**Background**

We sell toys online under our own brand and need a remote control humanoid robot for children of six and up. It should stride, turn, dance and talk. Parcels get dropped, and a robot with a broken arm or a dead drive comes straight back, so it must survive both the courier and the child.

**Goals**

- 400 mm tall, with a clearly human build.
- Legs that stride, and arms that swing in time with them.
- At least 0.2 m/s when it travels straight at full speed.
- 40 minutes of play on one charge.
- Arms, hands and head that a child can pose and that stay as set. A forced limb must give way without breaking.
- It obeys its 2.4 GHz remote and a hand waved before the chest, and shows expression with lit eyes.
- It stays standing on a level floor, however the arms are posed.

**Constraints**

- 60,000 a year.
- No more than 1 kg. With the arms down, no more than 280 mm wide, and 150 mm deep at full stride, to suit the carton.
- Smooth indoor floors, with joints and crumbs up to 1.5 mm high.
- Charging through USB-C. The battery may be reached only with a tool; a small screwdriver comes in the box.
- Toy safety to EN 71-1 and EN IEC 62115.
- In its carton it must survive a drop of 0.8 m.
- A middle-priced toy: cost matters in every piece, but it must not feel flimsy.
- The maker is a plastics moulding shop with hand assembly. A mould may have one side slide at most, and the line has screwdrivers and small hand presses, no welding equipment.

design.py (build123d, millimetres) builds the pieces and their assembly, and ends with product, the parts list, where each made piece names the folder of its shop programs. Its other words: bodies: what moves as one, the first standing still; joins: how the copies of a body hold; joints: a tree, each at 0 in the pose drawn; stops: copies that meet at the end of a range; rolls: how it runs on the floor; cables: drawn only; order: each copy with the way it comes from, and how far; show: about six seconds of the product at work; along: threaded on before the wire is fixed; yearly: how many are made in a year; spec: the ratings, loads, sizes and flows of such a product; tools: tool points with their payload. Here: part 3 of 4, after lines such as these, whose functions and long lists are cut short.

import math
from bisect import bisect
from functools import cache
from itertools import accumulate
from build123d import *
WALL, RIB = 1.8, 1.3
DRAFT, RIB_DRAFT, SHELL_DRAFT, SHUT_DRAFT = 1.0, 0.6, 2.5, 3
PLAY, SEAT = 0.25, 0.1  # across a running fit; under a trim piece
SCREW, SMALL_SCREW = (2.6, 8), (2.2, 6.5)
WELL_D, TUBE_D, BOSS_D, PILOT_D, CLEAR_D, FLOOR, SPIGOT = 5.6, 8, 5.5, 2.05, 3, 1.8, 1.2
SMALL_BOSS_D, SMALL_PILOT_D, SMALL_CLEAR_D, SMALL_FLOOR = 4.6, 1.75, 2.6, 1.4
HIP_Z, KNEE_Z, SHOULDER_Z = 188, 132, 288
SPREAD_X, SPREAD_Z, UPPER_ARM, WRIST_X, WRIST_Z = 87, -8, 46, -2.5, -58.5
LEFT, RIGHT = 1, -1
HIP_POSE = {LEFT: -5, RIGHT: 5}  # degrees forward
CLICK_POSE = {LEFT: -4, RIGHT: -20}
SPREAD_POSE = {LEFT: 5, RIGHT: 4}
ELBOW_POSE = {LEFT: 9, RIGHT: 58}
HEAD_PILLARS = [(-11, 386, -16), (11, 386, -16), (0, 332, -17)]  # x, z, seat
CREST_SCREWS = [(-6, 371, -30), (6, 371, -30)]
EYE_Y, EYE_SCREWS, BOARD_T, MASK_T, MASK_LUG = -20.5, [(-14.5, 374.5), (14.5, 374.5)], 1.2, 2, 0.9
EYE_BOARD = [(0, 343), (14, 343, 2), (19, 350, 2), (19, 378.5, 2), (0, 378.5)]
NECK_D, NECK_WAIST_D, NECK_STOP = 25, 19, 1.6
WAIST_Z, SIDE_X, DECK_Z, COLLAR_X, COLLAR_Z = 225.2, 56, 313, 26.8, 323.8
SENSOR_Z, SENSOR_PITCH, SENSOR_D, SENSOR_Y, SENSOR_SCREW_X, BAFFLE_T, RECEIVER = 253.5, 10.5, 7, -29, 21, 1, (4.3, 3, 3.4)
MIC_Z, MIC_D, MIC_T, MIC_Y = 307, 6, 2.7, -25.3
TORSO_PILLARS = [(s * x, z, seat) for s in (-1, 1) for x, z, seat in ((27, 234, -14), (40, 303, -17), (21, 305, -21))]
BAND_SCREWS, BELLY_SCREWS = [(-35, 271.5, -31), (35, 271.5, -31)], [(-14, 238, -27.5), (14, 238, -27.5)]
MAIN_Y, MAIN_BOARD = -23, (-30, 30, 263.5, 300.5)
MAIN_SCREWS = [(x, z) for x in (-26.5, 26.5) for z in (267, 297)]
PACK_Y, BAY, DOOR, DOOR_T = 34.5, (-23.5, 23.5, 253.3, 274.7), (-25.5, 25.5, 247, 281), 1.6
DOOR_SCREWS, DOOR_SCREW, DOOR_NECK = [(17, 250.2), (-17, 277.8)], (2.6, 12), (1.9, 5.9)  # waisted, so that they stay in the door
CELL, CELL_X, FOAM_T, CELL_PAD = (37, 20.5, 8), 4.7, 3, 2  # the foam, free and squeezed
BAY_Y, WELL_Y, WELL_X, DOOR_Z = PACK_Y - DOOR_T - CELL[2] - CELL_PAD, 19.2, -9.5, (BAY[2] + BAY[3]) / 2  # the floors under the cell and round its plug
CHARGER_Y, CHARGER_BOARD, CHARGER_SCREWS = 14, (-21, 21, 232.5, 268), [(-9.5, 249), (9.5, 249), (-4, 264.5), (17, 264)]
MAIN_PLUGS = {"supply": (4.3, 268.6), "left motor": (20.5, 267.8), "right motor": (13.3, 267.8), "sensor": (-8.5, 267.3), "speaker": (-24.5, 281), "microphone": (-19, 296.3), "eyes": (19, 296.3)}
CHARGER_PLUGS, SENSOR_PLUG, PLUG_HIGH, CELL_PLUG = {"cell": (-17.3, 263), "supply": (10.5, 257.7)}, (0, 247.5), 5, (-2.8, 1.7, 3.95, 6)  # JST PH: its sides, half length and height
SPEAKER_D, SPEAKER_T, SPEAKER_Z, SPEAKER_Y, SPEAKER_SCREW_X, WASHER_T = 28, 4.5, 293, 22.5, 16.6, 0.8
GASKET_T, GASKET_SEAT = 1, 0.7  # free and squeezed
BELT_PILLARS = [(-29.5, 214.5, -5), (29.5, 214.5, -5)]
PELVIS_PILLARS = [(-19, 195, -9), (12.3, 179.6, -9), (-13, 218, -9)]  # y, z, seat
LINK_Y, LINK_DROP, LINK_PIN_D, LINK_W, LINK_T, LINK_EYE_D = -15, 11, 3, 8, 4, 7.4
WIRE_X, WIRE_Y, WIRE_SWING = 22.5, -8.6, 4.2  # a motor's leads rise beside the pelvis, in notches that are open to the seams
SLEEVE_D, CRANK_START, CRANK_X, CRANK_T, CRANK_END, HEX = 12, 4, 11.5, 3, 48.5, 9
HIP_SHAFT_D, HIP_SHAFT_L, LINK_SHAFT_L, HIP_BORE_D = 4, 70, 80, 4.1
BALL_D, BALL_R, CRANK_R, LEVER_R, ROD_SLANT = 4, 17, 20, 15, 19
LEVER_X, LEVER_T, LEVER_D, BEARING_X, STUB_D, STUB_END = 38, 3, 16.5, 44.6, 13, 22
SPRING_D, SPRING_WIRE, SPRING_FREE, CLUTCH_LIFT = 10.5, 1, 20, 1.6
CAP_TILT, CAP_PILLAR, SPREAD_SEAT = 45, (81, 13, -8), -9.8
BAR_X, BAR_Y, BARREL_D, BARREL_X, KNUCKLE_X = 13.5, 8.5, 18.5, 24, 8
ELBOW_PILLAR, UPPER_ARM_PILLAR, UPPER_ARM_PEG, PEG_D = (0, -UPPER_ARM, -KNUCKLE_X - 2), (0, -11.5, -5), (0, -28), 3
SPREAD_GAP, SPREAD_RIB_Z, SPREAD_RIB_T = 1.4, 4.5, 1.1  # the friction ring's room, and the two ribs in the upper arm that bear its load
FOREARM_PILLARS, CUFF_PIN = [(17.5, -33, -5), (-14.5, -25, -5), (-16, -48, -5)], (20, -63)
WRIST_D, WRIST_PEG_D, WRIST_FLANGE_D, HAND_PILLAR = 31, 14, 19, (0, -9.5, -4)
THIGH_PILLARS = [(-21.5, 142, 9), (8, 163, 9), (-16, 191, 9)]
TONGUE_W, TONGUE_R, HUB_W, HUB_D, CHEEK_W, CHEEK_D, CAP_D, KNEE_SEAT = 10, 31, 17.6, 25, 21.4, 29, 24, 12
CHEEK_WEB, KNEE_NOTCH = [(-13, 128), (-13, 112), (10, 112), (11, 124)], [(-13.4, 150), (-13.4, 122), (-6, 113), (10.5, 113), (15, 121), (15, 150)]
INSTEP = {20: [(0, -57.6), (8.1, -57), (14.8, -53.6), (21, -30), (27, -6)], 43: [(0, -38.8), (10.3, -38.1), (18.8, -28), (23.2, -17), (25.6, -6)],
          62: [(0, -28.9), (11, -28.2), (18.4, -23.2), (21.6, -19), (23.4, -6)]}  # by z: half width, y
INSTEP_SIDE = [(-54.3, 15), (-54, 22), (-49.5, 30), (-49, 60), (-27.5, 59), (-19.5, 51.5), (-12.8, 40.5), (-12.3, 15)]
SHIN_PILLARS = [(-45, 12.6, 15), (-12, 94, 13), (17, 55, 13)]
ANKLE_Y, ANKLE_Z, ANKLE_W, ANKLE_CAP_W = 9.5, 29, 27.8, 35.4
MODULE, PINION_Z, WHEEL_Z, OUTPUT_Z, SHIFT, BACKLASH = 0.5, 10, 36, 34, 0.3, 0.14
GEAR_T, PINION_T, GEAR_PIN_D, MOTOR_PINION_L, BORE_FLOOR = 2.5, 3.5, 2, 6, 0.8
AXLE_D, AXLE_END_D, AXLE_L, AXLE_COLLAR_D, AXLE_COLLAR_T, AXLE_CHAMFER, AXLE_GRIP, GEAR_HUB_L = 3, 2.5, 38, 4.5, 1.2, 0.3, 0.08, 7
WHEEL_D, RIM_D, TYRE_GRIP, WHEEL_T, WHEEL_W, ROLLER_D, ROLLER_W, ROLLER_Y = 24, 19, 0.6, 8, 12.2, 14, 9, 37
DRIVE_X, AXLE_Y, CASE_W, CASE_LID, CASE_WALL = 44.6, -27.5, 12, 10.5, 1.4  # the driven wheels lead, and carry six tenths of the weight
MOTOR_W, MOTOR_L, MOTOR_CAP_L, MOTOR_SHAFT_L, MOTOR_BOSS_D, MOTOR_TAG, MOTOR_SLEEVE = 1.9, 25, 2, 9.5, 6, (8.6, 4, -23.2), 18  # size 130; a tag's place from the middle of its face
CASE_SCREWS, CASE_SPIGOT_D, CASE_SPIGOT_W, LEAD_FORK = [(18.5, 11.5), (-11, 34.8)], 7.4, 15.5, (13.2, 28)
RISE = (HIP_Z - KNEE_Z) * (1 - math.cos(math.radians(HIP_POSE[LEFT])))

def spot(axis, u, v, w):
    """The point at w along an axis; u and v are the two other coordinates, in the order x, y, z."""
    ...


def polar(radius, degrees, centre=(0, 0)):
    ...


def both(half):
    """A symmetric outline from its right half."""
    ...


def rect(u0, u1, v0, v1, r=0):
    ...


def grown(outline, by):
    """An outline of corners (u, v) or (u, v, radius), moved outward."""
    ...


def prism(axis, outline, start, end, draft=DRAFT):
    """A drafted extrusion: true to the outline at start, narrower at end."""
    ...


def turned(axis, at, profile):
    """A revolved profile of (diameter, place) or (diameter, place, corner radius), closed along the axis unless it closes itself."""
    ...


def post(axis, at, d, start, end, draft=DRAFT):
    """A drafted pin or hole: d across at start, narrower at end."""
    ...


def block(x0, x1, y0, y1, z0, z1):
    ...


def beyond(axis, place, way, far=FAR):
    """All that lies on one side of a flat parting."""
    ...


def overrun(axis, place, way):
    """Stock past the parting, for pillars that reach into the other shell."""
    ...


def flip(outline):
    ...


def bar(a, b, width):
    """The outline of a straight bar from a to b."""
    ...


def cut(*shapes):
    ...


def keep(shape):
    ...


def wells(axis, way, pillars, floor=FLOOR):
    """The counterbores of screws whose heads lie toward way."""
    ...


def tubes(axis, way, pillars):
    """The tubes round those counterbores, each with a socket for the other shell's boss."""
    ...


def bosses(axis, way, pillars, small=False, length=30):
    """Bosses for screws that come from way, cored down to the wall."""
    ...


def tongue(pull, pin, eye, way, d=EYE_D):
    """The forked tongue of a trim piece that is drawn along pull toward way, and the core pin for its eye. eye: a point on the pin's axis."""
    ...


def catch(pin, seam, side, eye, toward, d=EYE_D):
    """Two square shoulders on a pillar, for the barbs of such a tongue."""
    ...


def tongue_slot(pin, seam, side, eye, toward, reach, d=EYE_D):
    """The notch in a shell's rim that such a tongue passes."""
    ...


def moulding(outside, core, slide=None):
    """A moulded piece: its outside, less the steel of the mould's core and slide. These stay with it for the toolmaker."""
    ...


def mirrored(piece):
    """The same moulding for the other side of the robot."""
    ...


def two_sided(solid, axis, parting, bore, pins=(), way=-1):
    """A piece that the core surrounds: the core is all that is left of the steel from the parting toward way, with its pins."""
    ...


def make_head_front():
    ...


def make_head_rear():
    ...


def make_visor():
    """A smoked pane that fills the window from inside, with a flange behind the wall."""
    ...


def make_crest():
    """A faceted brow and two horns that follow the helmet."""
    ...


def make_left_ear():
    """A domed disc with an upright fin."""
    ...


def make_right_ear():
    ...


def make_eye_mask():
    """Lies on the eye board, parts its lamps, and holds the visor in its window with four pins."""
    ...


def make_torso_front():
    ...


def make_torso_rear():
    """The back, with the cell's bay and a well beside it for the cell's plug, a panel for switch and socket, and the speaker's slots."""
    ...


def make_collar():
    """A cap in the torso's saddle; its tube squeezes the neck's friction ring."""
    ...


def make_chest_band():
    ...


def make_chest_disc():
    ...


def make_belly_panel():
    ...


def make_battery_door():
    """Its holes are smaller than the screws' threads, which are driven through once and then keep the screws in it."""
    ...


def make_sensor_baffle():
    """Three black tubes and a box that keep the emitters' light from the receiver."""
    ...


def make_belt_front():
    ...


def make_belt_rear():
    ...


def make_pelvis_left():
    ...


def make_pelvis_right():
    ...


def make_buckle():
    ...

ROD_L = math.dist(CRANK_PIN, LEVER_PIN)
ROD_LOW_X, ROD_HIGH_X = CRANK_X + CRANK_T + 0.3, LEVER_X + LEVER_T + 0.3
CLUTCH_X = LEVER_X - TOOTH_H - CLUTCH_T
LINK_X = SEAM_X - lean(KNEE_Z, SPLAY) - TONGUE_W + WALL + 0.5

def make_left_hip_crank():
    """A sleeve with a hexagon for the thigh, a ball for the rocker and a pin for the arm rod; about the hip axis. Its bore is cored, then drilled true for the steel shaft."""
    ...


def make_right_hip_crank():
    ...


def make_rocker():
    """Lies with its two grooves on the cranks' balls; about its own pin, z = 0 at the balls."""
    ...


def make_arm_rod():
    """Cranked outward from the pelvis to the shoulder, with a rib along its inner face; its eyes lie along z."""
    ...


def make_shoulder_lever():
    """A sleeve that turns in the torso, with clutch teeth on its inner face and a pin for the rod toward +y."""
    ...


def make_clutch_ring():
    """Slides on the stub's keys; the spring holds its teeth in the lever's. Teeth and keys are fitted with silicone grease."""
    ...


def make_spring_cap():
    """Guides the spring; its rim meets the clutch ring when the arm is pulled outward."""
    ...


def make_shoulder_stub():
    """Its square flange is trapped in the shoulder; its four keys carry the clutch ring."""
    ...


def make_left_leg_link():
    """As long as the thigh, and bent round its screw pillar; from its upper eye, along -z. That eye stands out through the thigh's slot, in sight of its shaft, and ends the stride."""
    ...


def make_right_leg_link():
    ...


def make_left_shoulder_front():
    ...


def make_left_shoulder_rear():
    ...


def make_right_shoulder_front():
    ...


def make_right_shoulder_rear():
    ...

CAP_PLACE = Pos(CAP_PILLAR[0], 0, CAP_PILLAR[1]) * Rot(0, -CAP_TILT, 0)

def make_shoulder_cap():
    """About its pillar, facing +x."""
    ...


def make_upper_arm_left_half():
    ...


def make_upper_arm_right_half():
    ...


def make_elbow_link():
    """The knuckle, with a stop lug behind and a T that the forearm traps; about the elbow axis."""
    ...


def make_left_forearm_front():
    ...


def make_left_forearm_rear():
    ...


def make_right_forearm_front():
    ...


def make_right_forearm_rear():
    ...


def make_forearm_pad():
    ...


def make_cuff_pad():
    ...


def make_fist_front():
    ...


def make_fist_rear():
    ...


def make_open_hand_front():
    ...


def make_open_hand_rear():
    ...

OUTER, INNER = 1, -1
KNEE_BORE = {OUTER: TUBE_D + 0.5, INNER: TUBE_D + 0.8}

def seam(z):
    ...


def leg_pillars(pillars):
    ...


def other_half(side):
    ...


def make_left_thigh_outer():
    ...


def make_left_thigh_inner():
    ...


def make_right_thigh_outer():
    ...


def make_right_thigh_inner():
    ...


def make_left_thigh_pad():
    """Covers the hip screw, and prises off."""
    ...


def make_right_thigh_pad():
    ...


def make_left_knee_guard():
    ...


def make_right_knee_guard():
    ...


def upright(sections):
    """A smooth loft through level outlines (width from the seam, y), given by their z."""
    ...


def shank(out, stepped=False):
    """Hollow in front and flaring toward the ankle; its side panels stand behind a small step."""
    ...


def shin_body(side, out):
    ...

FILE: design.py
@cache
def left_shin(side):
    knee, ankle, x, pillars = (0, KNEE_Z), (ANKLE_Y, ANKLE_Z), seam(KNEE_Z), leg_pillars(SHIN_PILLARS)
    ankle_x, (motor, *_, axle) = seam(ANKLE_Z) + side * ANKLE_W, gear_centres()
    roller = (ROLLER_Y, ROLLER_D / 2 - RISE)
    pins = [((LINK_Y, KNEE_Z - LINK_DROP), LINK_PIN_D + 0.1, x + side * (TONGUE_W + 0.6), 4.6), (roller, LINK_PIN_D + 0.15, DRIVE_X + side * (ROLLER_W + 0.5), 5.7)]  # sockets: place, bore, mouth, depth
    tube = lambda at, bore, mouth: turned("X", at, [(bore + by, DRIVE_X + side * (mouth + w)) for by, w in ((0, 0), (2.4, 0), (2.9, 22), (-0.5, 22), (0, 0))])
    with BuildPart() as outside:
        add(shin_body(side, 0))
        add(turned("X", knee, [(CHEEK_D, x + side * (HUB_W + 0.4)), (CHEEK_D - 0.3, x + side * (CHEEK_W - 1)), (CHEEK_D - 2.5, x + side * CHEEK_W)]))
        add(prism("X", CHEEK_WEB, x + side * (HUB_W + 0.4), x + side * (CHEEK_W - 0.6)))
        add(post("X", ankle, CAP_D + 1.1, ankle_x - side * 6, ankle_x))
        cut(post("X", knee, CAP_D + 0.4, x + side * CHEEK_W, x + side * 30, -DRAFT), post("X", ankle, CAP_D + 0.8, ankle_x, ankle_x + side * 12, -DRAFT))
        cut(post("X", knee, KNEE_BORE[side], 5, 80, 0), post("X", ankle, SMALL_CLEAR_D, ankle_x - side * 5, ankle_x + side, 0))
        if side == INNER:
            cut(*wells("X", -1, pillars))
    with BuildPart() as core:
        add(shin_body(side, -WALL))
        add(turned("X", ankle, [(CAP_D - 2.5, ankle_x - side * 9), (CAP_D - 3, ankle_x - side * WALL)]))
        cut(post("X", ankle, CAP_D + 3.5, ankle_x - side * WALL, ankle_x + side * 12, -DRAFT))
        add(other_half(side))
        add(post("X", knee, 2 * TONGUE_R + 2.1, x - side * 2, x + side * (TONGUE_W + 0.5), 3) & prism("X", rect(-40, 4, 113, 150), x - side * 3, x + side * 20, 3))
        add(prism("X", KNEE_NOTCH, x + side * (HUB_W + 0.4), x - side * 2, -3))
        add(prism("X", rect(axle[0] - 11.2, axle[0] + 11.2, -2, 6.5), DRIVE_X - side * 3, DRIVE_X + side * (WHEEL_W + WHEEL_T + 1), 3))  # windows in the sole
        add(prism("X", rect(ROLLER_Y - 7.8, ROLLER_Y + 7.8, -1, 6), DRIVE_X - side * 3, DRIVE_X + side * (ROLLER_W + 0.5), 3))
        add(tongue_slot("X", seam(15), side, SHIN_PILLARS[0][:2], 90, 20))
        cut(*(tubes if side == INNER else bosses)("X", -1, pillars))
        if side == INNER:
            cut(catch("X", seam(15), side, SHIN_PILLARS[0][:2], 90))
        cut(*(post("X", at, d + 2.4, mouth, mouth + side * 28, -RIB_DRAFT) for at, d, mouth, _ in pins))
        cut(prism("X", rect(ROLLER_Y - 1.9, ROLLER_Y + 1.9, 2.5, roller[1]), pins[1][2], pins[1][2] + side * 28, -RIB_DRAFT))
        add([post("X", at, d, mouth - side * 0.5, mouth + side * depth, RIB_DRAFT) for at, d, mouth, depth in pins])
        cut(*(tube(at, CASE_SPIGOT_D + 0.15, CASE_W + 0.1) for at in CASE_SCREWS))
        cut(tube(motor, 6, MOTOR_L + MOTOR_CAP_L - MOTOR_W + 0.2))  # keeps the motor in its sleeve
    return moulding(outside, core)


def make_left_shin_outer():
    return left_shin(OUTER)


def make_left_shin_inner():
    return left_shin(INNER)


def make_right_shin_outer():
    return mirrored(left_shin(OUTER))


def make_right_shin_inner():
    return mirrored(left_shin(INNER))


@cache
def make_left_instep():
    y, z, _ = SHIN_PILLARS[0]
    plate, eye = tongue("Z", "X", (seam(15), y, z), 1)
    body = lambda out: upright({z: grown(both(half), out) for z, half in INSTEP.items()}) & prism("X", grown(INSTEP_SIDE, out), 0, 90, 0)
    with BuildPart() as outside:
        add(body(0))
        add(plate & beyond("Z", 24, -1))
    with BuildPart() as core:
        add(shank(SEAT + 0.3))
        add(prism("Z", [(seam(55) + w, y) for w, y in both([(0, -26), (10, -26), (20.7, -17.6), (22.4, -8), (0, -8)])], 62, 10, -RIB_DRAFT))
        add(prism("X", [(-75, -20), (-75, 10.3), (10, 51.3), (10, -20)], -10, 100, 0))  # the top of the foot
        add(body(-1.8))
        cut(plate)
    return moulding(outside, core, eye)


def make_right_instep():
    return mirrored(make_left_instep())


def cap_face(base, top):
    """The profile of a round cap: a raised ring about a low dome."""
    return [(CAP_D, base), (CAP_D - 0.3, top - 1.2), (CAP_D - 2.8, top), (17, top), (15, top - 1), (11, top - 0.5), (5, top - 0.2)]


def knee_cap(stem, well=None):
    """A cap whose stem is part of the knee's pin; z = 0 on the seam."""
    with BuildPart() as outside:
        add(turned("Z", (0, 0), cap_face(CHEEK_W - 1, CHEEK_W + 3)))
        add(overrun("Z", CHEEK_W - 0.5, -1))
        if well:
            cut(well)
    with BuildPart() as core:
        add(beyond("Z", CHEEK_W + 0.05, -1))
        cut(stem)
    return moulding(outside, core)


def make_inner_knee_cap():
    return knee_cap(*tubes("Z", 1, [(0, 0, -KNEE_SEAT)]), *wells("Z", 1, [(0, 0, -KNEE_SEAT)]))


def make_outer_knee_cap():
    return knee_cap(turned("Z", (0, 0), [(PILOT_D - 0.22, CHEEK_W + 0.5), (PILOT_D, KNEE_SEAT), (BOSS_D, KNEE_SEAT), (BOSS_D + 0.05, KNEE_SEAT + SPIGOT + 0.3),
                                         (TUBE_D + 0.22, KNEE_SEAT + SPIGOT + 0.3), (TUBE_D + 0.42, CHEEK_W + 1.5)]))


def make_ankle_cap():
    high = ANKLE_CAP_W - ANKLE_W
    with BuildPart() as outside:
        add(turned("Z", (0, 0), cap_face(0, high)))
    with BuildPart() as core:
        add(post("Z", (0, 0), CAP_D - 3.4, -1, high - 2.4))
        add(beyond("Z", 0, -1))
        cut(*bosses("Z", -1, [(0, 0, 0)], small=True, length=8))
    return moulding(outside, core)


# ---------------------------------------------------------------- foot drive, with x = 0 in its middle
GEAR_PIN_L, GEAR_PIN_X = 16, -5
GEAR_X, AXLE_GEAR_X = (PINION_T, 0.3), PINION_T - 0.5  # where the two compound gears begin, and where the axle's gear ends
PINION_END, AXLE_COLLAR_X = MOTOR_W + MOTOR_SHAFT_L + BORE_FLOOR, AXLE_GEAR_X - GEAR_HUB_L
RATIO, EFFICIENCY = (WHEEL_Z / PINION_Z) ** 2 * OUTPUT_Z / PINION_Z, 0.63


def gear_centres():
    """(y, z) of the motor, the two compound gears and the axle."""
    axle = (AXLE_Y, WHEEL_D / 2 - RISE)
    second = polar(MODULE * (PINION_Z + OUTPUT_Z) / 2, 40, axle)
    first = polar(MODULE * (PINION_Z + WHEEL_Z) / 2, 0, second)
    return polar(MODULE * (PINION_Z + WHEEL_Z) / 2, 0, first), first, second, axle


def teeth(count, shift):
    """An involute gear's face, 20 degrees, with a tooth on +x."""
    pitch, pressure = MODULE * count / 2, math.radians(20)
    base, tip, root = pitch * math.cos(pressure), pitch + MODULE * (0.95 + shift), pitch - MODULE * (1.25 - shift)
    involute = lambda r: math.tan(math.acos(min(base / r, 1))) - math.acos(min(base / r, 1))
    half = lambda r: math.degrees((MODULE * (math.pi / 2 + 2 * shift * math.tan(pressure)) - BACKLASH / 2) / (2 * pitch) + involute(pitch) - involute(r))
    low, edges = max(base, root), []
    for k in range(count):
        at = lambda r, s, k=k: polar(r, 360 * k / count + s * half(r))
        for s in (-1, 1):
            edges.append(Edge.make_three_point_arc(at(low, s), at((low + tip) / 2, s), at(tip, s)))
            edges += [Edge.make_line(at(root, s), at(low, s))] if low > root else []
        edges += [Edge.make_line(at(tip, -1), at(tip, 1)), Edge.make_line(at(root, 1), at(root, -1, k + 1))]
    return Face(Wire(edges))


def gear(outside, bore, length, floor=0):
    """Teeth and bore lie in the core; the bore's lead-in is at the hub's end."""
    return two_sided(outside, "Z", 0, turned("Z", (0, 0), [(bore, floor), (bore, length - 0.3), (bore + 0.6, length), (bore + 0.6, length + 1)]), way=1)


def make_motor_pinion():
    """Pressed on until the shaft meets the floor of its bore."""
    with BuildPart() as outside:
        extrude(teeth(PINION_Z, SHIFT), MOTOR_PINION_L, dir=(0, 0, 1))
    return gear(outside, 1.95, MOTOR_PINION_L, BORE_FLOOR)


def make_compound_gear():
    with BuildPart() as outside:
        extrude(teeth(WHEEL_Z, -SHIFT), GEAR_T, dir=(0, 0, 1))
        extrude(teeth(PINION_Z, SHIFT), GEAR_T + PINION_T, dir=(0, 0, 1))
    return gear(outside, GEAR_PIN_D + 0.1, GEAR_T + PINION_T)


def make_axle_gear():
    """Pressed on until its hub meets the axle's collar."""
    with BuildPart() as outside:
        extrude(teeth(OUTPUT_Z, -SHIFT), GEAR_T, dir=(0, 0, 1))
        add(post("Z", (0, 0), 6.5, 1, GEAR_HUB_L))
    return gear(outside, AXLE_D - AXLE_GRIP, GEAR_HUB_L)


def axle_profile(collar=True):
    """(diameter, place): the ends are thinner than the journals, so that their knurls pass the gear and the bearings."""
    end = [(AXLE_D, CASE_W - 0.3), (AXLE_END_D, WHEEL_W), (AXLE_END_D, AXLE_L / 2 - AXLE_CHAMFER), (AXLE_END_D - 2 * AXLE_CHAMFER, AXLE_L / 2)]
    low, high = AXLE_COLLAR_X - AXLE_COLLAR_T, AXLE_COLLAR_X
    return [*((d, -w) for d, w in end[::-1]), *[(AXLE_D, low - 0.3), (AXLE_COLLAR_D, low), (AXLE_COLLAR_D, high), (AXLE_D, high)] * collar, *end]


def make_axle():
    """Knurled under the gear and the wheels, and drawn plain."""
    with BuildPart() as axle:
        add(turned("Z", (0, 0), axle_profile()))
    return axle.part


def make_wheel():
    """Pressed on until the axle meets the floor of its bore. The tyre lies against its flange, and its back is the thrust face."""
    bore, depth = AXLE_END_D - AXLE_GRIP, AXLE_L / 2 - WHEEL_W
    with BuildPart() as outside:
        add(turned("Z", (0, 0), [(RIM_D + 2.05, 0), (RIM_D + 2, 1), (RIM_D, 1), (RIM_D - 0.15, WHEEL_T - 0.5), (RIM_D - 1, WHEEL_T), (RIM_D - 3, WHEEL_T), (RIM_D - 3.3, 1.8), (6.2, 1.8), (6, WHEEL_T)]))
    return moulding(outside, beyond("Z", 0, -1).fuse(turned("Z", (0, 0), [(bore + 0.6, -1), (bore + 0.6, 0), (bore, 0.3), (bore, depth)])))


def make_tyre():
    with BuildPart() as outside:
        with BuildSketch(Plane.XZ) as section:
            with Locations(((RIM_D - TYRE_GRIP) / 2, 0)):
                Rectangle((WHEEL_D - RIM_D + TYRE_GRIP) / 2, WHEEL_T - 1.2, align=Align.MIN)
            fillet(section.vertices().group_by(Axis.X)[-1].sort_by(Axis.Y)[-1], 1)
        revolve()
    return moulding(outside, beyond("Z", 0, -1).fuse(post("Z", (0, 0), RIM_D - TYRE_GRIP, -1, WHEEL_T, 0)))


def make_roller():
    half = [(6, ROLLER_W), (6.2, 1), (ROLLER_D - 3.6, 1), (ROLLER_D - 3.2, ROLLER_W - 0.5), (ROLLER_D - 0.4, ROLLER_W - 0.5)]
    with BuildPart() as outside:
        add(turned("Z", (0, 0), [*half, (ROLLER_D, 0), *((d, -w) for d, w in half[::-1])]))
        cut(post("Z", (0, 0), LINK_PIN_D + 0.35, ROLLER_W + 0.5, 0.2, RIB_DRAFT))
    return two_sided(outside, "Z", 0, post("Z", (0, 0), LINK_PIN_D + 0.35, -ROLLER_W - 0.5, 0.5, RIB_DRAFT))


def case_outline():
    (my, mz), _, (sy, sz), (ay, az) = gear_centres()
    return [(my + 9.3, mz + 11.8, 4), (sy - 6, sz + 11.8, 8), (ay - 10.4, az + 5, 8), (ay - 10.4, az - 10.4, 10), (sy - 1.5, az - 10.4, 3), (sy + 2, mz - 11.8, 3), (my + 9.3, mz - 11.8, 4)]


def motor_outline(out):
    (y, z), *_ = gear_centres()
    return grown(rect(y - 7.5, y + 7.5, z - 10, z + 10, 3.4), out)


def make_gear_case():
    """A tub with bosses for pins and axle, and two spigots for the foot. The motor goes face first into a sleeve, whose floor centres its boss; its tags stay in the open."""
    motor, first, second, axle = gear_centres()
    floor, back, (fork_y, fork_z) = CASE_WALL - CASE_W, MOTOR_W - MOTOR_SLEEVE, LEAD_FORK
    with BuildPart() as outside:
        add(prism("X", case_outline(), CASE_LID, -CASE_W, RIB_DRAFT))
        add([prism("X", bar(at, to, 4), CASE_LID, 0.5 - CASE_W, RIB_DRAFT) for at, to in zip(CASE_SCREWS, (motor, first))])
        add(prism("X", motor_outline(1.5), -CASE_W + 1, back, RIB_DRAFT))
        add([turned("X", at, [(10, CASE_LID), (9.5, -CASE_W), (CASE_SPIGOT_D, -CASE_W), (CASE_SPIGOT_D - 0.1, -CASE_SPIGOT_W)]) for at in CASE_SCREWS])
        add(prism("X", rect(fork_y - 3, fork_y + 2.2, fork_z - 1, fork_z + 1), CASE_LID, back - 6, RIB_DRAFT))  # a fork that grips the motor's leads
        cut(prism("X", rect(fork_y - 0.5, fork_y + 0.5, fork_z - 2, fork_z + 2), back - 2.4, back - 7, -RIB_DRAFT))
        cut(*(post("X", at, 5.2, -CASE_SPIGOT_W - 1, 2.5, RIB_DRAFT) for at in CASE_SCREWS))
        cut(prism("X", motor_outline(0.03), MOTOR_W, back - 7, -RIB_DRAFT))
    with BuildPart() as core:
        add(prism("X", grown(case_outline(), -CASE_WALL + 0.1), CASE_LID + 1, floor, RIB_DRAFT))
        add(post("X", axle, MODULE * OUTPUT_Z + 1.7, CASE_LID + 1, AXLE_GEAR_X - GEAR_T - 1, RIB_DRAFT))  # room for the axle gear's tips
        cut(prism("X", motor_outline(1.5), MOTOR_W + RIB, -CASE_W, -RIB_DRAFT), *(post("X", at, 9.9, CASE_LID, -CASE_W, RIB_DRAFT) for at in CASE_SCREWS))
        cut(*(post("X", at, 4.8, x - 0.2, -CASE_W, -RIB_DRAFT) for at, x in zip((first, second), GEAR_X)), post("X", axle, 6, -6, -CASE_W, -RIB_DRAFT))
        cut(prism("X", bar(motor, first, 4.4), MOTOR_W + RIB - 0.5, -CASE_W, -RIB_DRAFT))
        add(post("X", motor, MOTOR_BOSS_D + 0.05, MOTOR_W - 0.5, MOTOR_W + RIB + 0.5, 0))
        add([turned("X", at, [(GEAR_PIN_D + 0.7, x), (GEAR_PIN_D + 0.1, x - 0.6), (GEAR_PIN_D + 0.02, GEAR_PIN_X)]) for at, x in zip((first, second), GEAR_X)])
        add([post("X", axle, AXLE_D + 0.3, -5, -CASE_W - 1, RIB_DRAFT), *(post("X", at, SMALL_PILOT_D, CASE_LID + 1, 2, RIB_DRAFT) for at in CASE_SCREWS)])
        add(beyond("X", CASE_LID, 1))
    return moulding(outside, core)


def make_gear_lid():
    """Its bosses reach into the case, a post holds the second gear down, and a cup covers the motor's pinion."""
    motor, first, second, axle = gear_centres()
    with BuildPart() as outside:
        add(prism("X", case_outline(), CASE_LID, CASE_W))
        add([turned("X", at, [(10, CASE_LID), (10, CASE_W), (CASE_SPIGOT_D, CASE_W), (CASE_SPIGOT_D - 0.1, CASE_SPIGOT_W)]) for at in CASE_SCREWS])
        add([prism("X", bar(at, to, 7), CASE_LID, CASE_W) for at, to in zip(CASE_SCREWS, (motor, first))])
        add(post("X", motor, 9.8, CASE_LID, PINION_END + 0.5 + RIB))
        add(overrun("X", CASE_LID, -1))
        cut(*(post("X", at, 4.9, CASE_W, CASE_SPIGOT_W + 1, -DRAFT) for at in CASE_SCREWS))
    with BuildPart() as core:
        add(beyond("X", CASE_LID, -1))
        cut(*(post("X", at, d, x + GEAR_T + PINION_T + 0.2, CASE_W, -DRAFT) for at, d, x in zip((first, polar(3.6, 90, second)), (4.6, 3), GEAR_X)))
        cut(post("X", second, 4.6, GEAR_X[0] + GEAR_T + PINION_T + 0.4, CASE_W, -DRAFT), post("X", axle, 6, 7, CASE_W, -DRAFT))
        add([post("X", at, GEAR_PIN_D + 0.08, 9, GEAR_PIN_X + GEAR_PIN_L + 0.1, RIB_DRAFT) for at in (first, second)])
        add([post("X", at, d, 6, CASE_W + 0.5, RIB_DRAFT) for at, d in ((axle, AXLE_D + 0.3), *((at, SMALL_CLEAR_D) for at in CASE_SCREWS))])
        add(post("X", motor, 7.2, CASE_LID - 1, PINION_END + 0.5))
    return moulding(outside, core)


# ---------------------------------------------------------------- boards and bought parts
def circuit_board(outline, holes):
    """A bare board; its x and y are given as the robot's x and z."""
    with BuildPart() as board:
        add(prism("Z", outline, 0, BOARD_T, 0))
        cut(*(post("Z", at, 2.4, -1, 2, 0) for at in holes))
    return board.part


SENSOR_BOARD = (-24.5, 24.5, SENSOR_Z - 9, SENSOR_Z + 6)


def make_main_board():
    return circuit_board(rect(*MAIN_BOARD, 2), MAIN_SCREWS)


def make_charger_board():
    return circuit_board(rect(*CHARGER_BOARD, 2), flip(CHARGER_SCREWS))


def make_sensor_board():
    return circuit_board(rect(*SENSOR_BOARD, 2), [(s * SENSOR_SCREW_X, SENSOR_Z) for s in (LEFT, RIGHT)])


def make_eye_board():
    return circuit_board(both(EYE_BOARD), EYE_SCREWS)


def tapping_screw(d, length, neck=None):
    head, high = 1.9 * d, 0.83 * d
    shank = [(d, -neck[1]), (neck[0], -neck[1]), (neck[0], 0)] if neck else [(d, 0)]
    with BuildPart() as screw:
        add(turned("Z", (0, 0), [(0.2 * d, -length), (d, 0.8 * d - length), *shank, (head, 0), (head, 0.55 * high), (1.27 * d, high)]))
        with Locations((0, 0, high)):
            Box(d, 0.5, high, mode=Mode.SUBTRACT)
            Box(0.5, d, high, mode=Mode.SUBTRACT)
    return screw.part


def dowel(d, length):
    return turned("Z", (0, 0), [(0.8 * d, 0), (d, 0.1 * d), (d, length - 0.1 * d), (0.8 * d, length)])


def ring(bore, outer, high):
    return turned("Z", (0, 0), [(bore, 0), (outer, 0), (outer, high), (bore, high), (bore, 0)])


def o_ring(bore, cord):
    return Solid.make_torus((bore + cord) / 2, cord / 2)


def motor_can():
    """Size 130: shaft along +z from the front face, flats toward y, and two solder tags on one flat of the end cap."""
    out, apart, along = MOTOR_TAG
    with BuildPart() as can:
        Cylinder(10, MOTOR_L, align=(Align.CENTER, Align.CENTER, Align.MAX))
        keep(block(-11, 11, -7.5, 7.5, -26, 1))
        add([post("Z", (0, 0), 10, -MOTOR_L - MOTOR_CAP_L, -24, 0), post("Z", (0, 0), MOTOR_BOSS_D, -1, 1.6, 0)])
        with Locations(*((s * apart, -out + 0.4, along) for s in (-1, 1))):
            Box(0.3, 3, 1.6)
        cut(post("Z", (0, 0), 2.06, -28, 2, 0), post("Z", (0, 0), 13.4, -21, -3, 0))
    return can.part


def motor_armature():
    return turned("Z", (0, 0), [(2, -26.8), (2, -20.9), (12.6, -20.9), (12.6, -3.1), (2, -3.1), (2, MOTOR_SHAFT_L)])


def speaker():
    """Its face on z = 0, the magnet below."""
    return turned("Z", (0, 0), [(SPEAKER_D - 4, -0.6), (SPEAKER_D - 3, 0), (SPEAKER_D, 0), (SPEAKER_D, -2), (SPEAKER_D - 5, -2), (16, -3.2), (16, -SPEAKER_T)])


def forward(degrees):
    return Rot(-degrees, 0, 0)


def facing(point, way):
    """Puts a piece's origin at point and its z axis along way."""
    return Location(Plane(point, z_dir=way))


def along_x(point, way=1, tooth=0):
    """The same along x, with the piece's own x axis turned from +y toward +z by tooth degrees."""
    return Location(Plane(point, x_dir=(0, *polar(1, tooth)), z_dir=(way, 0, 0)))


def turned_about(at, degrees):
    return Pos(0, *at) * forward(degrees) * Pos(0, -at[0], -at[1])


def place(location, *point):
    return tuple((location * Pos(*point)).position)


def heading(location, *way):
    return tuple(Vector(place(location, *way)) - location.position)


def rod_ends(side):
    """(y, z) of the crank's pin and the lever's pin, and the angle by which the lever has swung the arm forward."""
    low, centre = polar(CRANK_R, ROD_SLANT - HIP_POSE[side], (0, HIP_Z)), (0, SHOULDER_Z)
    span = math.dist(low, centre)
    angle = math.degrees(math.atan2(low[1] - centre[1], low[0]) - math.acos((LEVER_R ** 2 + span ** 2 - ROD_L ** 2) / (2 * LEVER_R * span)))
    return low, polar(LEVER_R, angle, centre), ROD_SLANT - 180 - angle


SIDES = {LEFT: "left", RIGHT: "right"}
HALF_TURN = {LEFT: Location(), RIGHT: Rot(0, 0, 180)}  # for a piece that serves both sides
THIGH_AT = {s: turned_about((0, HIP_Z), HIP_POSE[s]) for s in SIDES}
SHIN_AT = {s: Pos(0, -(HIP_Z - KNEE_Z) * math.sin(math.radians(HIP_POSE[s])), RISE) for s in SIDES}
DRIVE_AT = {s: SHIN_AT[s] * Pos(s * DRIVE_X, 0, 0) for s in SIDES}
CRANK_AT = {s: THIGH_AT[s] * Pos(0, 0, HIP_Z) for s in SIDES}
LINK_AT = {s: Pos(s * LINK_X, LINK_Y, HIP_Z - LINK_DROP) * forward(HIP_POSE[s]) for s in SIDES}
BALL_AT = {s: place(CRANK_AT[s], s * (CRANK_X + CRANK_T / 2), 0, BALL_R) for s in SIDES}
ROCKER_AT = Pos(0, 0, BALL_AT[LEFT][2]) * Rot(0, 0, math.degrees(math.atan2(BALL_AT[LEFT][1], BALL_AT[LEFT][0])))
ROD_AT = {s: Pos(s * ROD_LOW_X, *low) * Rot(math.degrees(math.atan2(low[0] - high[0], high[1] - low[1])), 0, 0) * HALF_TURN[s] for s in SIDES for low, high, _ in [rod_ends(s)]}
LEVER_AT = {s: Pos(0, 0, SHOULDER_Z) * forward(rod_ends(s)[2]) * Rot(ROD_SLANT + (180 if s == LEFT else 0), 0, 0) * HALF_TURN[s] for s in SIDES}
SHOULDER_AT = {s: Pos(0, 0, SHOULDER_Z) * forward(rod_ends(s)[2] + CLICK_POSE[s]) for s in SIDES}
STUB_AT = {s: SHOULDER_AT[s] * HALF_TURN[s] for s in SIDES}
UPPER_AT = {s: SHOULDER_AT[s] * Pos(s * SPREAD_X, 0, SPREAD_Z) * Rot(0, -s * SPREAD_POSE[s], 0) for s in SIDES}
FOREARM_AT = {s: UPPER_AT[s] * Pos(0, 0, -UPPER_ARM) * forward(ELBOW_POSE[s]) for s in SIDES}
HAND_AT = {s: FOREARM_AT[s] * Pos(s * WRIST_X, 0, WRIST_Z) for s in SIDES}
SPRING_FITTED = CLUTCH_X - STUB_END
MOTOR, FIRST, SECOND, AXLE = gear_centres()


def on_board(y, way):
    """For a board that stands upright with its underside at y and its parts toward way."""
    return Location(Plane((0, y, 0), x_dir=(-way, 0, 0), z_dir=(0, way, 0)))


def in_pillars(location, axis, way, pillars, mirror_x=1):
    """The places of the screws in those pillars."""
    heads = [spot(axis, u, v, seat + way * FLOOR) for u, v, seat in pillars]
    return [location * facing((mirror_x * p.X, p.Y, p.Z), spot(axis, 0, 0, way * (mirror_x if axis == "X" else 1))) for p in heads]


def from_behind(points, y=None, way=1):
    return [facing((p[0], p[2] + SMALL_FLOOR if y is None else y, p[1]), (0, way, 0)) for p in points]


def mesh_phase(driver, driver_teeth, driven, driven_teeth, tooth=0):
    """Where a tooth of the driven gear points when one of the driver's points at tooth."""
    line = math.degrees(math.atan2(driven[1] - driver[1], driven[0] - driver[0]))
    return line + 180 + (180 + (line - tooth) * driver_teeth) / driven_teeth


FIRST_TOOTH = mesh_phase(MOTOR, PINION_Z, FIRST, WHEEL_Z)
SECOND_TOOTH = mesh_phase(FIRST, PINION_Z, SECOND, WHEEL_Z, FIRST_TOOTH)
AXLE_TOOTH = mesh_phase(SECOND, PINION_Z, AXLE, OUTPUT_Z, SECOND_TOOTH)

HERE = Location()

if __name__ == "__main__":
    screw, small_screw, door_screw = tapping_screw(*SCREW), tapping_screw(*SMALL_SCREW), tapping_screw(*DOOR_SCREW, DOOR_NECK)
    washer = ring(2.7, 8, WASHER_T)
    spring_cap, friction_ring, wrist_ring, spring = make_spring_cap(), o_ring(8, 2), o_ring(19, 1.5), ring(SPRING_D - 2 * SPRING_WIRE, SPRING_D, SPRING_FITTED)
    gear_pin, roller_pin, knee_pin, can, armature = dowel(GEAR_PIN_D, GEAR_PIN_L), dowel(LINK_PIN_D, 30), dowel(LINK_PIN_D, 30), motor_can(), motor_armature()
    rod, lever, clutch, stub, cap = make_arm_rod(), make_shoulder_lever(), make_clutch_ring(), make_shoulder_stub(), make_shoulder_cap()
    arm_left, arm_right, elbow, forearm_pad, cuff_pad = make_upper_arm_left_half(), make_upper_arm_right_half(), make_elbow_link(), make_forearm_pad(), make_cuff_pad()
    inner_cap, outer_cap, ankle_cap = make_inner_knee_cap(), make_outer_knee_cap(), make_ankle_cap()
    case, lid, pinion, compound, axle_gear = make_gear_case(), make_gear_lid(), make_motor_pinion(), make_compound_gear(), make_axle_gear()
    axle, wheel, tyre, roller = make_axle(), make_wheel(), make_tyre(), make_roller()
    assembly = Compound(children=[
        HERE * make_torso_front(),  # Torso front-1
        HERE * make_torso_rear(),  # Torso rear-1
        HERE * make_collar(),  # Collar-1
        HERE * make_chest_band(),  # Chest band-1
        HERE * make_chest_disc(),  # Chest disc-1
        HERE * make_belly_panel(),  # Belly panel-1
        HERE * make_battery_door(),  # Battery door-1
        HERE * make_sensor_baffle(),  # Sensor baffle-1
        on_board(MAIN_Y, 1) * make_main_board(),  # Main board-1
        on_board(CHARGER_Y, 1) * make_charger_board(),  # Charger board-1
        on_board(SENSOR_Y + BAFFLE_T + BOARD_T, -1) * make_sensor_board(),  # Sensor board-1
        Pos(CELL_X, BAY_Y, DOOR_Z) * block(-CELL[0] / 2, CELL[0] / 2, 0, CELL[2], -CELL[1] / 2, CELL[1] / 2),  # Battery-1
        Pos(CELL_X, PACK_Y - DOOR_T, DOOR_Z) * block(-14, 14, 0, -FOAM_T, -8, 8),  # Foam pad-1
        facing((0, SPEAKER_Y, SPEAKER_Z), (0, 1, 0)) * speaker(),  # Speaker-1
        facing((0, SPEAKER_Y, SPEAKER_Z), (0, 1, 0)) * ring(SPEAKER_D - 3, SPEAKER_D, GASKET_T),  # Speaker gasket-1
        facing((0, MIC_Y, MIC_Z), (0, 1, 0)) * post("Z", (0, 0), MIC_D, 0, MIC_T, 0),  # Microphone-1
        *[facing((s * SPEAKER_SCREW_X, SPEAKER_Y - 2, SPEAKER_Z), (0, -1, 0)) * washer for s in SIDES],  # Speaker washer
        *[at * screw for at in in_pillars(HERE, "Y", 1, TORSO_PILLARS)],  # Torso screw
        *[at * small_screw for at in from_behind(BAND_SCREWS + BELLY_SCREWS + CREST_SCREWS)],  # Trim screw
        *[at * small_screw for at in from_behind(MAIN_SCREWS, MAIN_Y + BOARD_T)],  # Board screw
        *[at * small_screw for at in from_behind([(s * SENSOR_SCREW_X, SENSOR_Z) for s in SIDES], SENSOR_Y + BAFFLE_T + BOARD_T)],  # Board screw
        *[at * small_screw for at in from_behind(CHARGER_SCREWS, CHARGER_Y, -1)],  # Board screw
        *[at * small_screw for at in from_behind(EYE_SCREWS, EYE_Y + BOARD_T)],  # Board screw
        *[at * small_screw for at in from_behind([(s * SPEAKER_SCREW_X, SPEAKER_Z) for s in SIDES], SPEAKER_Y - 2 - WASHER_T, -1)],  # Speaker screw
        *[at * door_screw for at in from_behind(DOOR_SCREWS, PACK_Y)],  # Door screw
        HERE * make_head_front(),  # Head front-1
        HERE * make_head_rear(),  # Head rear-1
        HERE * make_visor(),  # Visor-1
        HERE * make_crest(),  # Crest-1
        HERE * make_left_ear(),  # Left ear-1
        HERE * make_right_ear(),  # Right ear-1
        HERE * make_eye_mask(),  # Eye mask-1
        on_board(EYE_Y + BOARD_T, -1) * make_eye_board(),  # Eye board-1
        Pos(0, 0, DECK_Z + 1.1) * o_ring(NECK_D, 1.5),  # Neck ring-1
        *[at * screw for at in in_pillars(HERE, "Y", 1, HEAD_PILLARS)],  # Head screw
        HERE * make_belt_front(),  # Belt front-1
        HERE * make_belt_rear(),  # Belt rear-1
        *[at * screw for at in in_pillars(HERE, "Y", 1, BELT_PILLARS)],  # Belt screw
        HERE * make_pelvis_left(),  # Pelvis left-1
        HERE * make_pelvis_right(),  # Pelvis right-1
        HERE * make_buckle(),  # Buckle-1
        *[at * screw for at in in_pillars(HERE, "X", 1, PELVIS_PILLARS)],  # Pelvis screw
        along_x((-HIP_SHAFT_L / 2, 0, HIP_Z)) * dowel(HIP_SHAFT_D, HIP_SHAFT_L),  # Hip shaft-1
        along_x((-LINK_SHAFT_L / 2, LINK_Y, HIP_Z - LINK_DROP)) * dowel(HIP_SHAFT_D, LINK_SHAFT_L),  # Link shaft-1
        CRANK_AT[LEFT] * make_left_hip_crank(),  # Left hip crank-1
        CRANK_AT[RIGHT] * make_right_hip_crank(),  # Right hip crank-1
        ROCKER_AT * make_rocker(),  # Rocker-1
        *[ROD_AT[s] * rod for s in SIDES],  # Arm rod
        *[LEVER_AT[s] * lever for s in SIDES],  # Shoulder lever
        *[STUB_AT[s] * stub for s in SIDES],  # Shoulder stub
        *[STUB_AT[s] * clutch for s in SIDES],  # Clutch ring
        *[STUB_AT[s] * along_x((STUB_END, 0, 0)) * spring for s in SIDES],  # Clutch spring
        *[STUB_AT[s] * along_x((STUB_END, 0, 0), -1) * spring_cap for s in SIDES],  # Spring cap
        *[STUB_AT[s] * along_x((STUB_END - SMALL_FLOOR, 0, 0), -1) * screw for s in SIDES],  # Clutch screw
        SHOULDER_AT[LEFT] * make_left_shoulder_front(),  # Left shoulder front-1
        SHOULDER_AT[LEFT] * make_left_shoulder_rear(),  # Left shoulder rear-1
        SHOULDER_AT[RIGHT] * make_right_shoulder_front(),  # Right shoulder front-1
        SHOULDER_AT[RIGHT] * make_right_shoulder_rear(),  # Right shoulder rear-1
        *[STUB_AT[s] * CAP_PLACE * cap for s in SIDES],  # Shoulder cap
        *[at * screw for s in SIDES for at in in_pillars(SHOULDER_AT[s], "Y", 1, [CAP_PILLAR, (SPREAD_X, SPREAD_Z, SPREAD_SEAT)], s)],  # Shoulder screw
        *[UPPER_AT[s] * facing((0, BAR_Y + SPREAD_GAP / 2, 0), (0, 1, 0)) * friction_ring for s in SIDES],  # Spread ring
        *[UPPER_AT[s] * arm_left for s in SIDES],  # Upper arm left half
        *[UPPER_AT[s] * arm_right for s in SIDES],  # Upper arm right half
        *[at * screw for s in SIDES for way, pillar in ((1, ELBOW_PILLAR), (-1, UPPER_ARM_PILLAR)) for at in in_pillars(UPPER_AT[s], "X", way, [pillar])],  # Upper arm screw
        *[FOREARM_AT[s] * elbow for s in SIDES],  # Elbow link
        *[FOREARM_AT[s] * along_x((2.5, 0, 0)) * friction_ring for s in SIDES],  # Elbow ring
        FOREARM_AT[LEFT] * make_left_forearm_front(),  # Left forearm front-1
        FOREARM_AT[LEFT] * make_left_forearm_rear(),  # Left forearm rear-1
        FOREARM_AT[RIGHT] * make_right_forearm_front(),  # Right forearm front-1
        FOREARM_AT[RIGHT] * make_right_forearm_rear(),  # Right forearm rear-1
        *[FOREARM_AT[s] * HALF_TURN[s] * forearm_pad for s in SIDES],  # Forearm pad
        *[FOREARM_AT[s] * HALF_TURN[s] * cuff_pad for s in SIDES],  # Cuff pad
        *[at * screw for s in SIDES for at in in_pillars(FOREARM_AT[s], "Y", 1, FOREARM_PILLARS, s)],  # Forearm screw
        HAND_AT[LEFT] * make_fist_front(),  # Fist front-1
        HAND_AT[LEFT] * make_fist_rear(),  # Fist rear-1
        HAND_AT[RIGHT] * make_open_hand_front(),  # Open hand front-1
        HAND_AT[RIGHT] * make_open_hand_rear(),  # Open hand rear-1
        *[at * screw for s in SIDES for at in in_pillars(HAND_AT[s], "Y", 1, [HAND_PILLAR], s)],  # Hand screw
        *[HAND_AT[s] * Pos(0, 0, -0.57) * wrist_ring for s in SIDES],  # Wrist ring
        THIGH_AT[LEFT] * make_left_thigh_outer(),  # Left thigh outer-1
        THIGH_AT[LEFT] * make_left_thigh_inner(),  # Left thigh inner-1
        THIGH_AT[RIGHT] * make_right_thigh_outer(),  # Right thigh outer-1
        THIGH_AT[RIGHT] * make_right_thigh_inner(),  # Right thigh inner-1
        THIGH_AT[LEFT] * make_left_thigh_pad(),  # Left thigh pad-1
        THIGH_AT[RIGHT] * make_right_thigh_pad(),  # Right thigh pad-1
        THIGH_AT[LEFT] * make_left_knee_guard(),  # Left knee guard-1
        THIGH_AT[RIGHT] * make_right_knee_guard(),  # Right knee guard-1
        *[at * screw for s in SIDES for at in in_pillars(THIGH_AT[s], "X", -1, leg_pillars(THIGH_PILLARS), s)],  # Thigh screw
        *[at * screw for s in SIDES for at in in_pillars(THIGH_AT[s], "X", 1, [(0, HIP_Z, CRANK_END)], s)],  # Hip screw
        LINK_AT[LEFT] * make_left_leg_link(),  # Left leg link-1
        LINK_AT[RIGHT] * make_right_leg_link(),  # Right leg link-1
        *[SHIN_AT[s] * along_x((s * seam(KNEE_Z) - 15, LINK_Y, KNEE_Z - LINK_DROP)) * knee_pin for s in SIDES],  # Link pin
        SHIN_AT[LEFT] * make_left_shin_outer(),  # Left shin outer-1
        SHIN_AT[LEFT] * make_left_shin_inner(),  # Left shin inner-1
        SHIN_AT[RIGHT] * make_right_shin_outer(),  # Right shin outer-1
        SHIN_AT[RIGHT] * make_right_shin_inner(),  # Right shin inner-1
        SHIN_AT[LEFT] * make_left_instep(),  # Left instep-1
        SHIN_AT[RIGHT] * make_right_instep(),  # Right instep-1
        *[at * screw for s in SIDES for at in in_pillars(SHIN_AT[s], "X", -1, leg_pillars(SHIN_PILLARS), s)],  # Shin screw
        *[SHIN_AT[s] * along_x((s * seam(KNEE_Z), 0, KNEE_Z), s) * outer_cap for s in SIDES],  # Outer knee cap
        *[SHIN_AT[s] * along_x((s * seam(KNEE_Z), 0, KNEE_Z), -s) * inner_cap for s in SIDES],  # Inner knee cap
        *[at * screw for s in SIDES for at in in_pillars(SHIN_AT[s], "X", -1, leg_pillars([(0, KNEE_Z, KNEE_SEAT)]), s)],  # Knee screw
        *[SHIN_AT[s] * along_x((s * (seam(ANKLE_Z) + w * ANKLE_W), ANKLE_Y, ANKLE_Z), s * w) * ankle_cap for s in SIDES for w in (OUTER, INNER)],  # Ankle cap
        *[SHIN_AT[s] * along_x((s * (seam(ANKLE_Z) + w * (ANKLE_W - WALL)), ANKLE_Y, ANKLE_Z), -s * w) * small_screw for s in SIDES for w in (OUTER, INNER)],  # Ankle screw
        *[DRIVE_AT[s] * case for s in SIDES],  # Gear case
        *[DRIVE_AT[s] * lid for s in SIDES],  # Gear lid
        *[DRIVE_AT[s] * along_x((CASE_W, *at)) * small_screw for s in SIDES for at in CASE_SCREWS],  # Gear case screw
        *[DRIVE_AT[s] * along_x((MOTOR_W, *MOTOR), 1, 90) * can for s in SIDES],  # Motor
        *[DRIVE_AT[s] * along_x((MOTOR_W, *MOTOR)) * armature for s in SIDES],  # Motor armature
        *[DRIVE_AT[s] * along_x((PINION_END, *MOTOR), -1) * pinion for s in SIDES],  # Motor pinion
        *[DRIVE_AT[s] * along_x((GEAR_PIN_X, *at)) * gear_pin for s in SIDES for at in (FIRST, SECOND)],  # Gear pin
        *[DRIVE_AT[s] * along_x((x + GEAR_T + PINION_T, *at), -1, tooth) * compound for s in SIDES for x, at, tooth in zip(GEAR_X, (FIRST, SECOND), (FIRST_TOOTH, SECOND_TOOTH))],  # Compound gear
        *[DRIVE_AT[s] * along_x((AXLE_GEAR_X, *AXLE), -1, AXLE_TOOTH) * axle_gear for s in SIDES],  # Axle gear
        *[DRIVE_AT[s] * along_x((0, *AXLE)) * axle for s in SIDES],  # Axle
        *[DRIVE_AT[s] * along_x((w * WHEEL_W, *AXLE), w) * wheel for s in SIDES for w in (1, -1)],  # Wheel
        *[DRIVE_AT[s] * along_x((w * (WHEEL_W + 1), *AXLE), w) * tyre for s in SIDES for w in (1, -1)],  # Tyre
        *[DRIVE_AT[s] * along_x((0, ROLLER_Y, ROLLER_D / 2 - RISE)) * roller for s in SIDES],  # Roller
        *[DRIVE_AT[s] * along_x((-15, ROLLER_Y, ROLLER_D / 2 - RISE)) * roller_pin for s in SIDES],  # Roller pin
    ])


# ---------------------------------------------------------------- the product
WHITE, GREY, TEAL, BLACK, NATURAL = "#e9e7f1 plastic", "#565b6b plastic", "#33b2c6 plastic", "#1c1c1f plastic", "#f0ead8 plastic"
MADE = (
    ("ABS", WHITE, "Torso front, Torso rear, Battery door, Head front, Head rear, Belt front, Belt rear, Pelvis left, Pelvis right, Left shoulder front, Left shoulder rear, "
                   "Right shoulder front, Right shoulder rear, Left forearm front, Left forearm rear, Right forearm front, Right forearm rear, Left thigh outer, Left thigh inner, "
                   "Right thigh outer, Right thigh inner, Left shin outer, Left shin inner, Right shin outer, Right shin inner"),
    ("ABS", GREY, "Collar, Chest band, Belly panel, Upper arm left half, Upper arm right half, Elbow link, Fist front, Fist rear, Open hand front, Open hand rear, "
                  "Left knee guard, Right knee guard, Left instep, Right instep, Outer knee cap, Inner knee cap, Ankle cap"),
    ("ABS", TEAL, "Crest, Chest disc, Buckle, Shoulder cap, Forearm pad, Cuff pad, Left thigh pad, Right thigh pad"),
    ("ABS", BLACK, "Eye mask, Sensor baffle"),
    ("PA6-GF30", BLACK, "Left leg link, Right leg link"),
    ("PC", "#141416 plastic", "Visor"),  # smoked, so that the eyes shine through
    ("PC", "#75676d plastic", "Left ear, Right ear"),
    ("acetal (POM)", NATURAL, "Left hip crank, Right hip crank, Rocker, Arm rod, Shoulder lever, Shoulder stub, Spring cap, Gear case, Gear lid, Wheel, Motor pinion, Compound gear, Axle gear, Roller"),
    ("PA6", NATURAL, "Clutch ring"),
    ("TPE", "black rubber", "Tyre"),
    ("cold-heading steel C10C", "zinc steel", "Axle"),
    ("spring steel", "steel", "Clutch spring"),
    ("FR4", "green", "Main board, Charger board, Sensor board, Eye board"))
MOTOR_NAME = "brushed DC motor size 130, 3.7 V, 0.9 mN m at 9000 rpm, stall 3.3 mN m and 1.4 A, with knurled shaft and suppression capacitor"
MOTOR_PEAK = 0.0014  # N m, at the bridge's limit of 0.74 A
STANDARD = {
    "TAPPING 2.6x8": "Torso screw, Head screw, Belt screw, Pelvis screw, Clutch screw, Shoulder screw, Upper arm screw, Forearm screw, Hand screw, Thigh screw, Hip screw, Shin screw, Knee screw",
    "TAPPING 2.2x6.5": "Trim screw, Board screw, Speaker screw, Ankle screw, Gear case screw",
    "ORING 25x1.5": "Neck ring", "ORING 19x1.5": "Wrist ring",  # friction rings, fitted with damping grease
    "ORING 8x2": "Spread ring, Elbow ring",  # friction rings that hold the arm up, fitted dry
    "ISO2338 3x30": "Link pin, Roller pin", "ISO2338 2x16": "Gear pin"}
X, Y, Z = (1, 0, 0), (0, 1, 0), (0, 0, 1)
FAN = (1.7, 0, 0)  # at a plug, a lead's cores spread to its pitch
AHEAD = (-1, 0, 0)  # the axis about which a hanging limb swings forward


def numbered(name, first, last):
    return [f"{name}-{k}" for k in range(first, last + 1)]


def own(side, name, each=1):
    """One side's copies of a piece that both sides use."""
    return numbered(name, 1 + each * (side == RIGHT), each * (1 + (side == RIGHT)))


def one(side, name):
    return own(side, name)[0]


def handed(side, name):
    return f"{SIDES[side].capitalize()} {name}-1"


def put(copies, way=None, travel=30):
    copies = [copies] if isinstance(copies, str) else copies
    return {"put": copies, "from": way, "travel": travel} if way else {"put": copies}


def hinge(name, on, at, axis, **more):
    return {"name": name, "type": "hinge", "on": on, "moves": more.pop("moves", name), "at": at, "axis": axis, **more}


def on(body, across, *points, at=HERE):
    """Points of a lead on one body; a pair's wires lie side by side along across."""
    return [(body, Vector(place(at, *p)), Vector(heading(at, *across))) for p in points]


def from_plug(name):
    x, z = MAIN_PLUGS[name]
    return on("torso", FAN, *((x, MAIN_Y + BOARD_T + PLUG_HIGH + rise, z) for rise in (0, 3)))


def lead(d, finish, way, offset=0, start=None):
    points = [p + across * offset for _, p, across in way]
    headings = [(points[min(k + 1, len(way) - 1)] - points[max(k - 1, 0)]).normalized() for k in range(len(way))]
    headings[1], headings[-2] = (headings[1] + headings[0] * 2).normalized(), (headings[-2] + headings[-1] * 2).normalized()
    return {"d": d, "finish": finish, "through": [[body, tuple(p), tuple(start if start and not k else h)] for k, ((body, _, _), p, h) in enumerate(zip(way, points, headings))]}


def cores(d, way, colours=("red", "black"), start=None):
    return [lead(d, f"{colour} rubber", way, ((len(colours) - 1) / 2 - k) * (d + 0.1), start) for k, colour in enumerate(colours)]


def motor_leads(s):
    """From the main board down beside the pelvis, through thigh and knee, and down the shin through the gear case's fork to the motor's tags."""
    n, (plug_x, _), fork_y = SIDES[s], MAIN_PLUGS[f"{SIDES[s]} motor"], LEAD_FORK[0]
    tag, (y, z) = MOTOR_W + MOTOR_TAG[2], MOTOR
    chest = [(plug_x, -9.8, 261), (20.5, -11, 248), (20.8, -9.5, 235)] if s == LEFT else [(plug_x - 1.5, -9.3, 261), (8, -11, 246), (-3, -11.5, 239.5), (-16.5, -10, 236)]
    return cores(1.1, [
        *from_plug(f"{n} motor"), *on("torso", X, *chest[:2]), *on("torso", (0, s, 0), *chest[2:], (s * (WIRE_X - 0.7), WIRE_Y, 226), (s * WIRE_X, WIRE_Y, 208)),
        *on(f"{n} thigh", (0, s, 0), (s * 24.8, WIRE_Y, 199), (s * 27.5, -9.3, 187), (s * 31, -3.5, 172), at=THIGH_AT[s]),
        *on(f"{n} thigh", X, (s * 36, -0.5, 157), (s * 42, -5.5, 143), (s * 42, -7.6, 130), (s * 42, -7.5, 118), at=THIGH_AT[s]),
        *on(f"{n} shin", X, (s * 42, -4, 100), (s * DRIVE_X - 12, 5, 66), at=SHIN_AT[s]),
        *on(f"{n} shin", X, (tag + 2.5, fork_y - 0.5, 41), (tag + 1.3, fork_y, LEAD_FORK[1] + 1.5), at=DRIVE_AT[s]),
        *on(f"{n} shin", (1.7, 0, -1.7), (tag + 1.3, fork_y, z + 6.2), at=DRIVE_AT[s]),
        *on(f"{n} shin", (0.4, 0, -MOTOR_TAG[1] / 0.6), (tag + 0.3, y + MOTOR_TAG[0] + 0.3, z + 0.3), at=DRIVE_AT[s])])
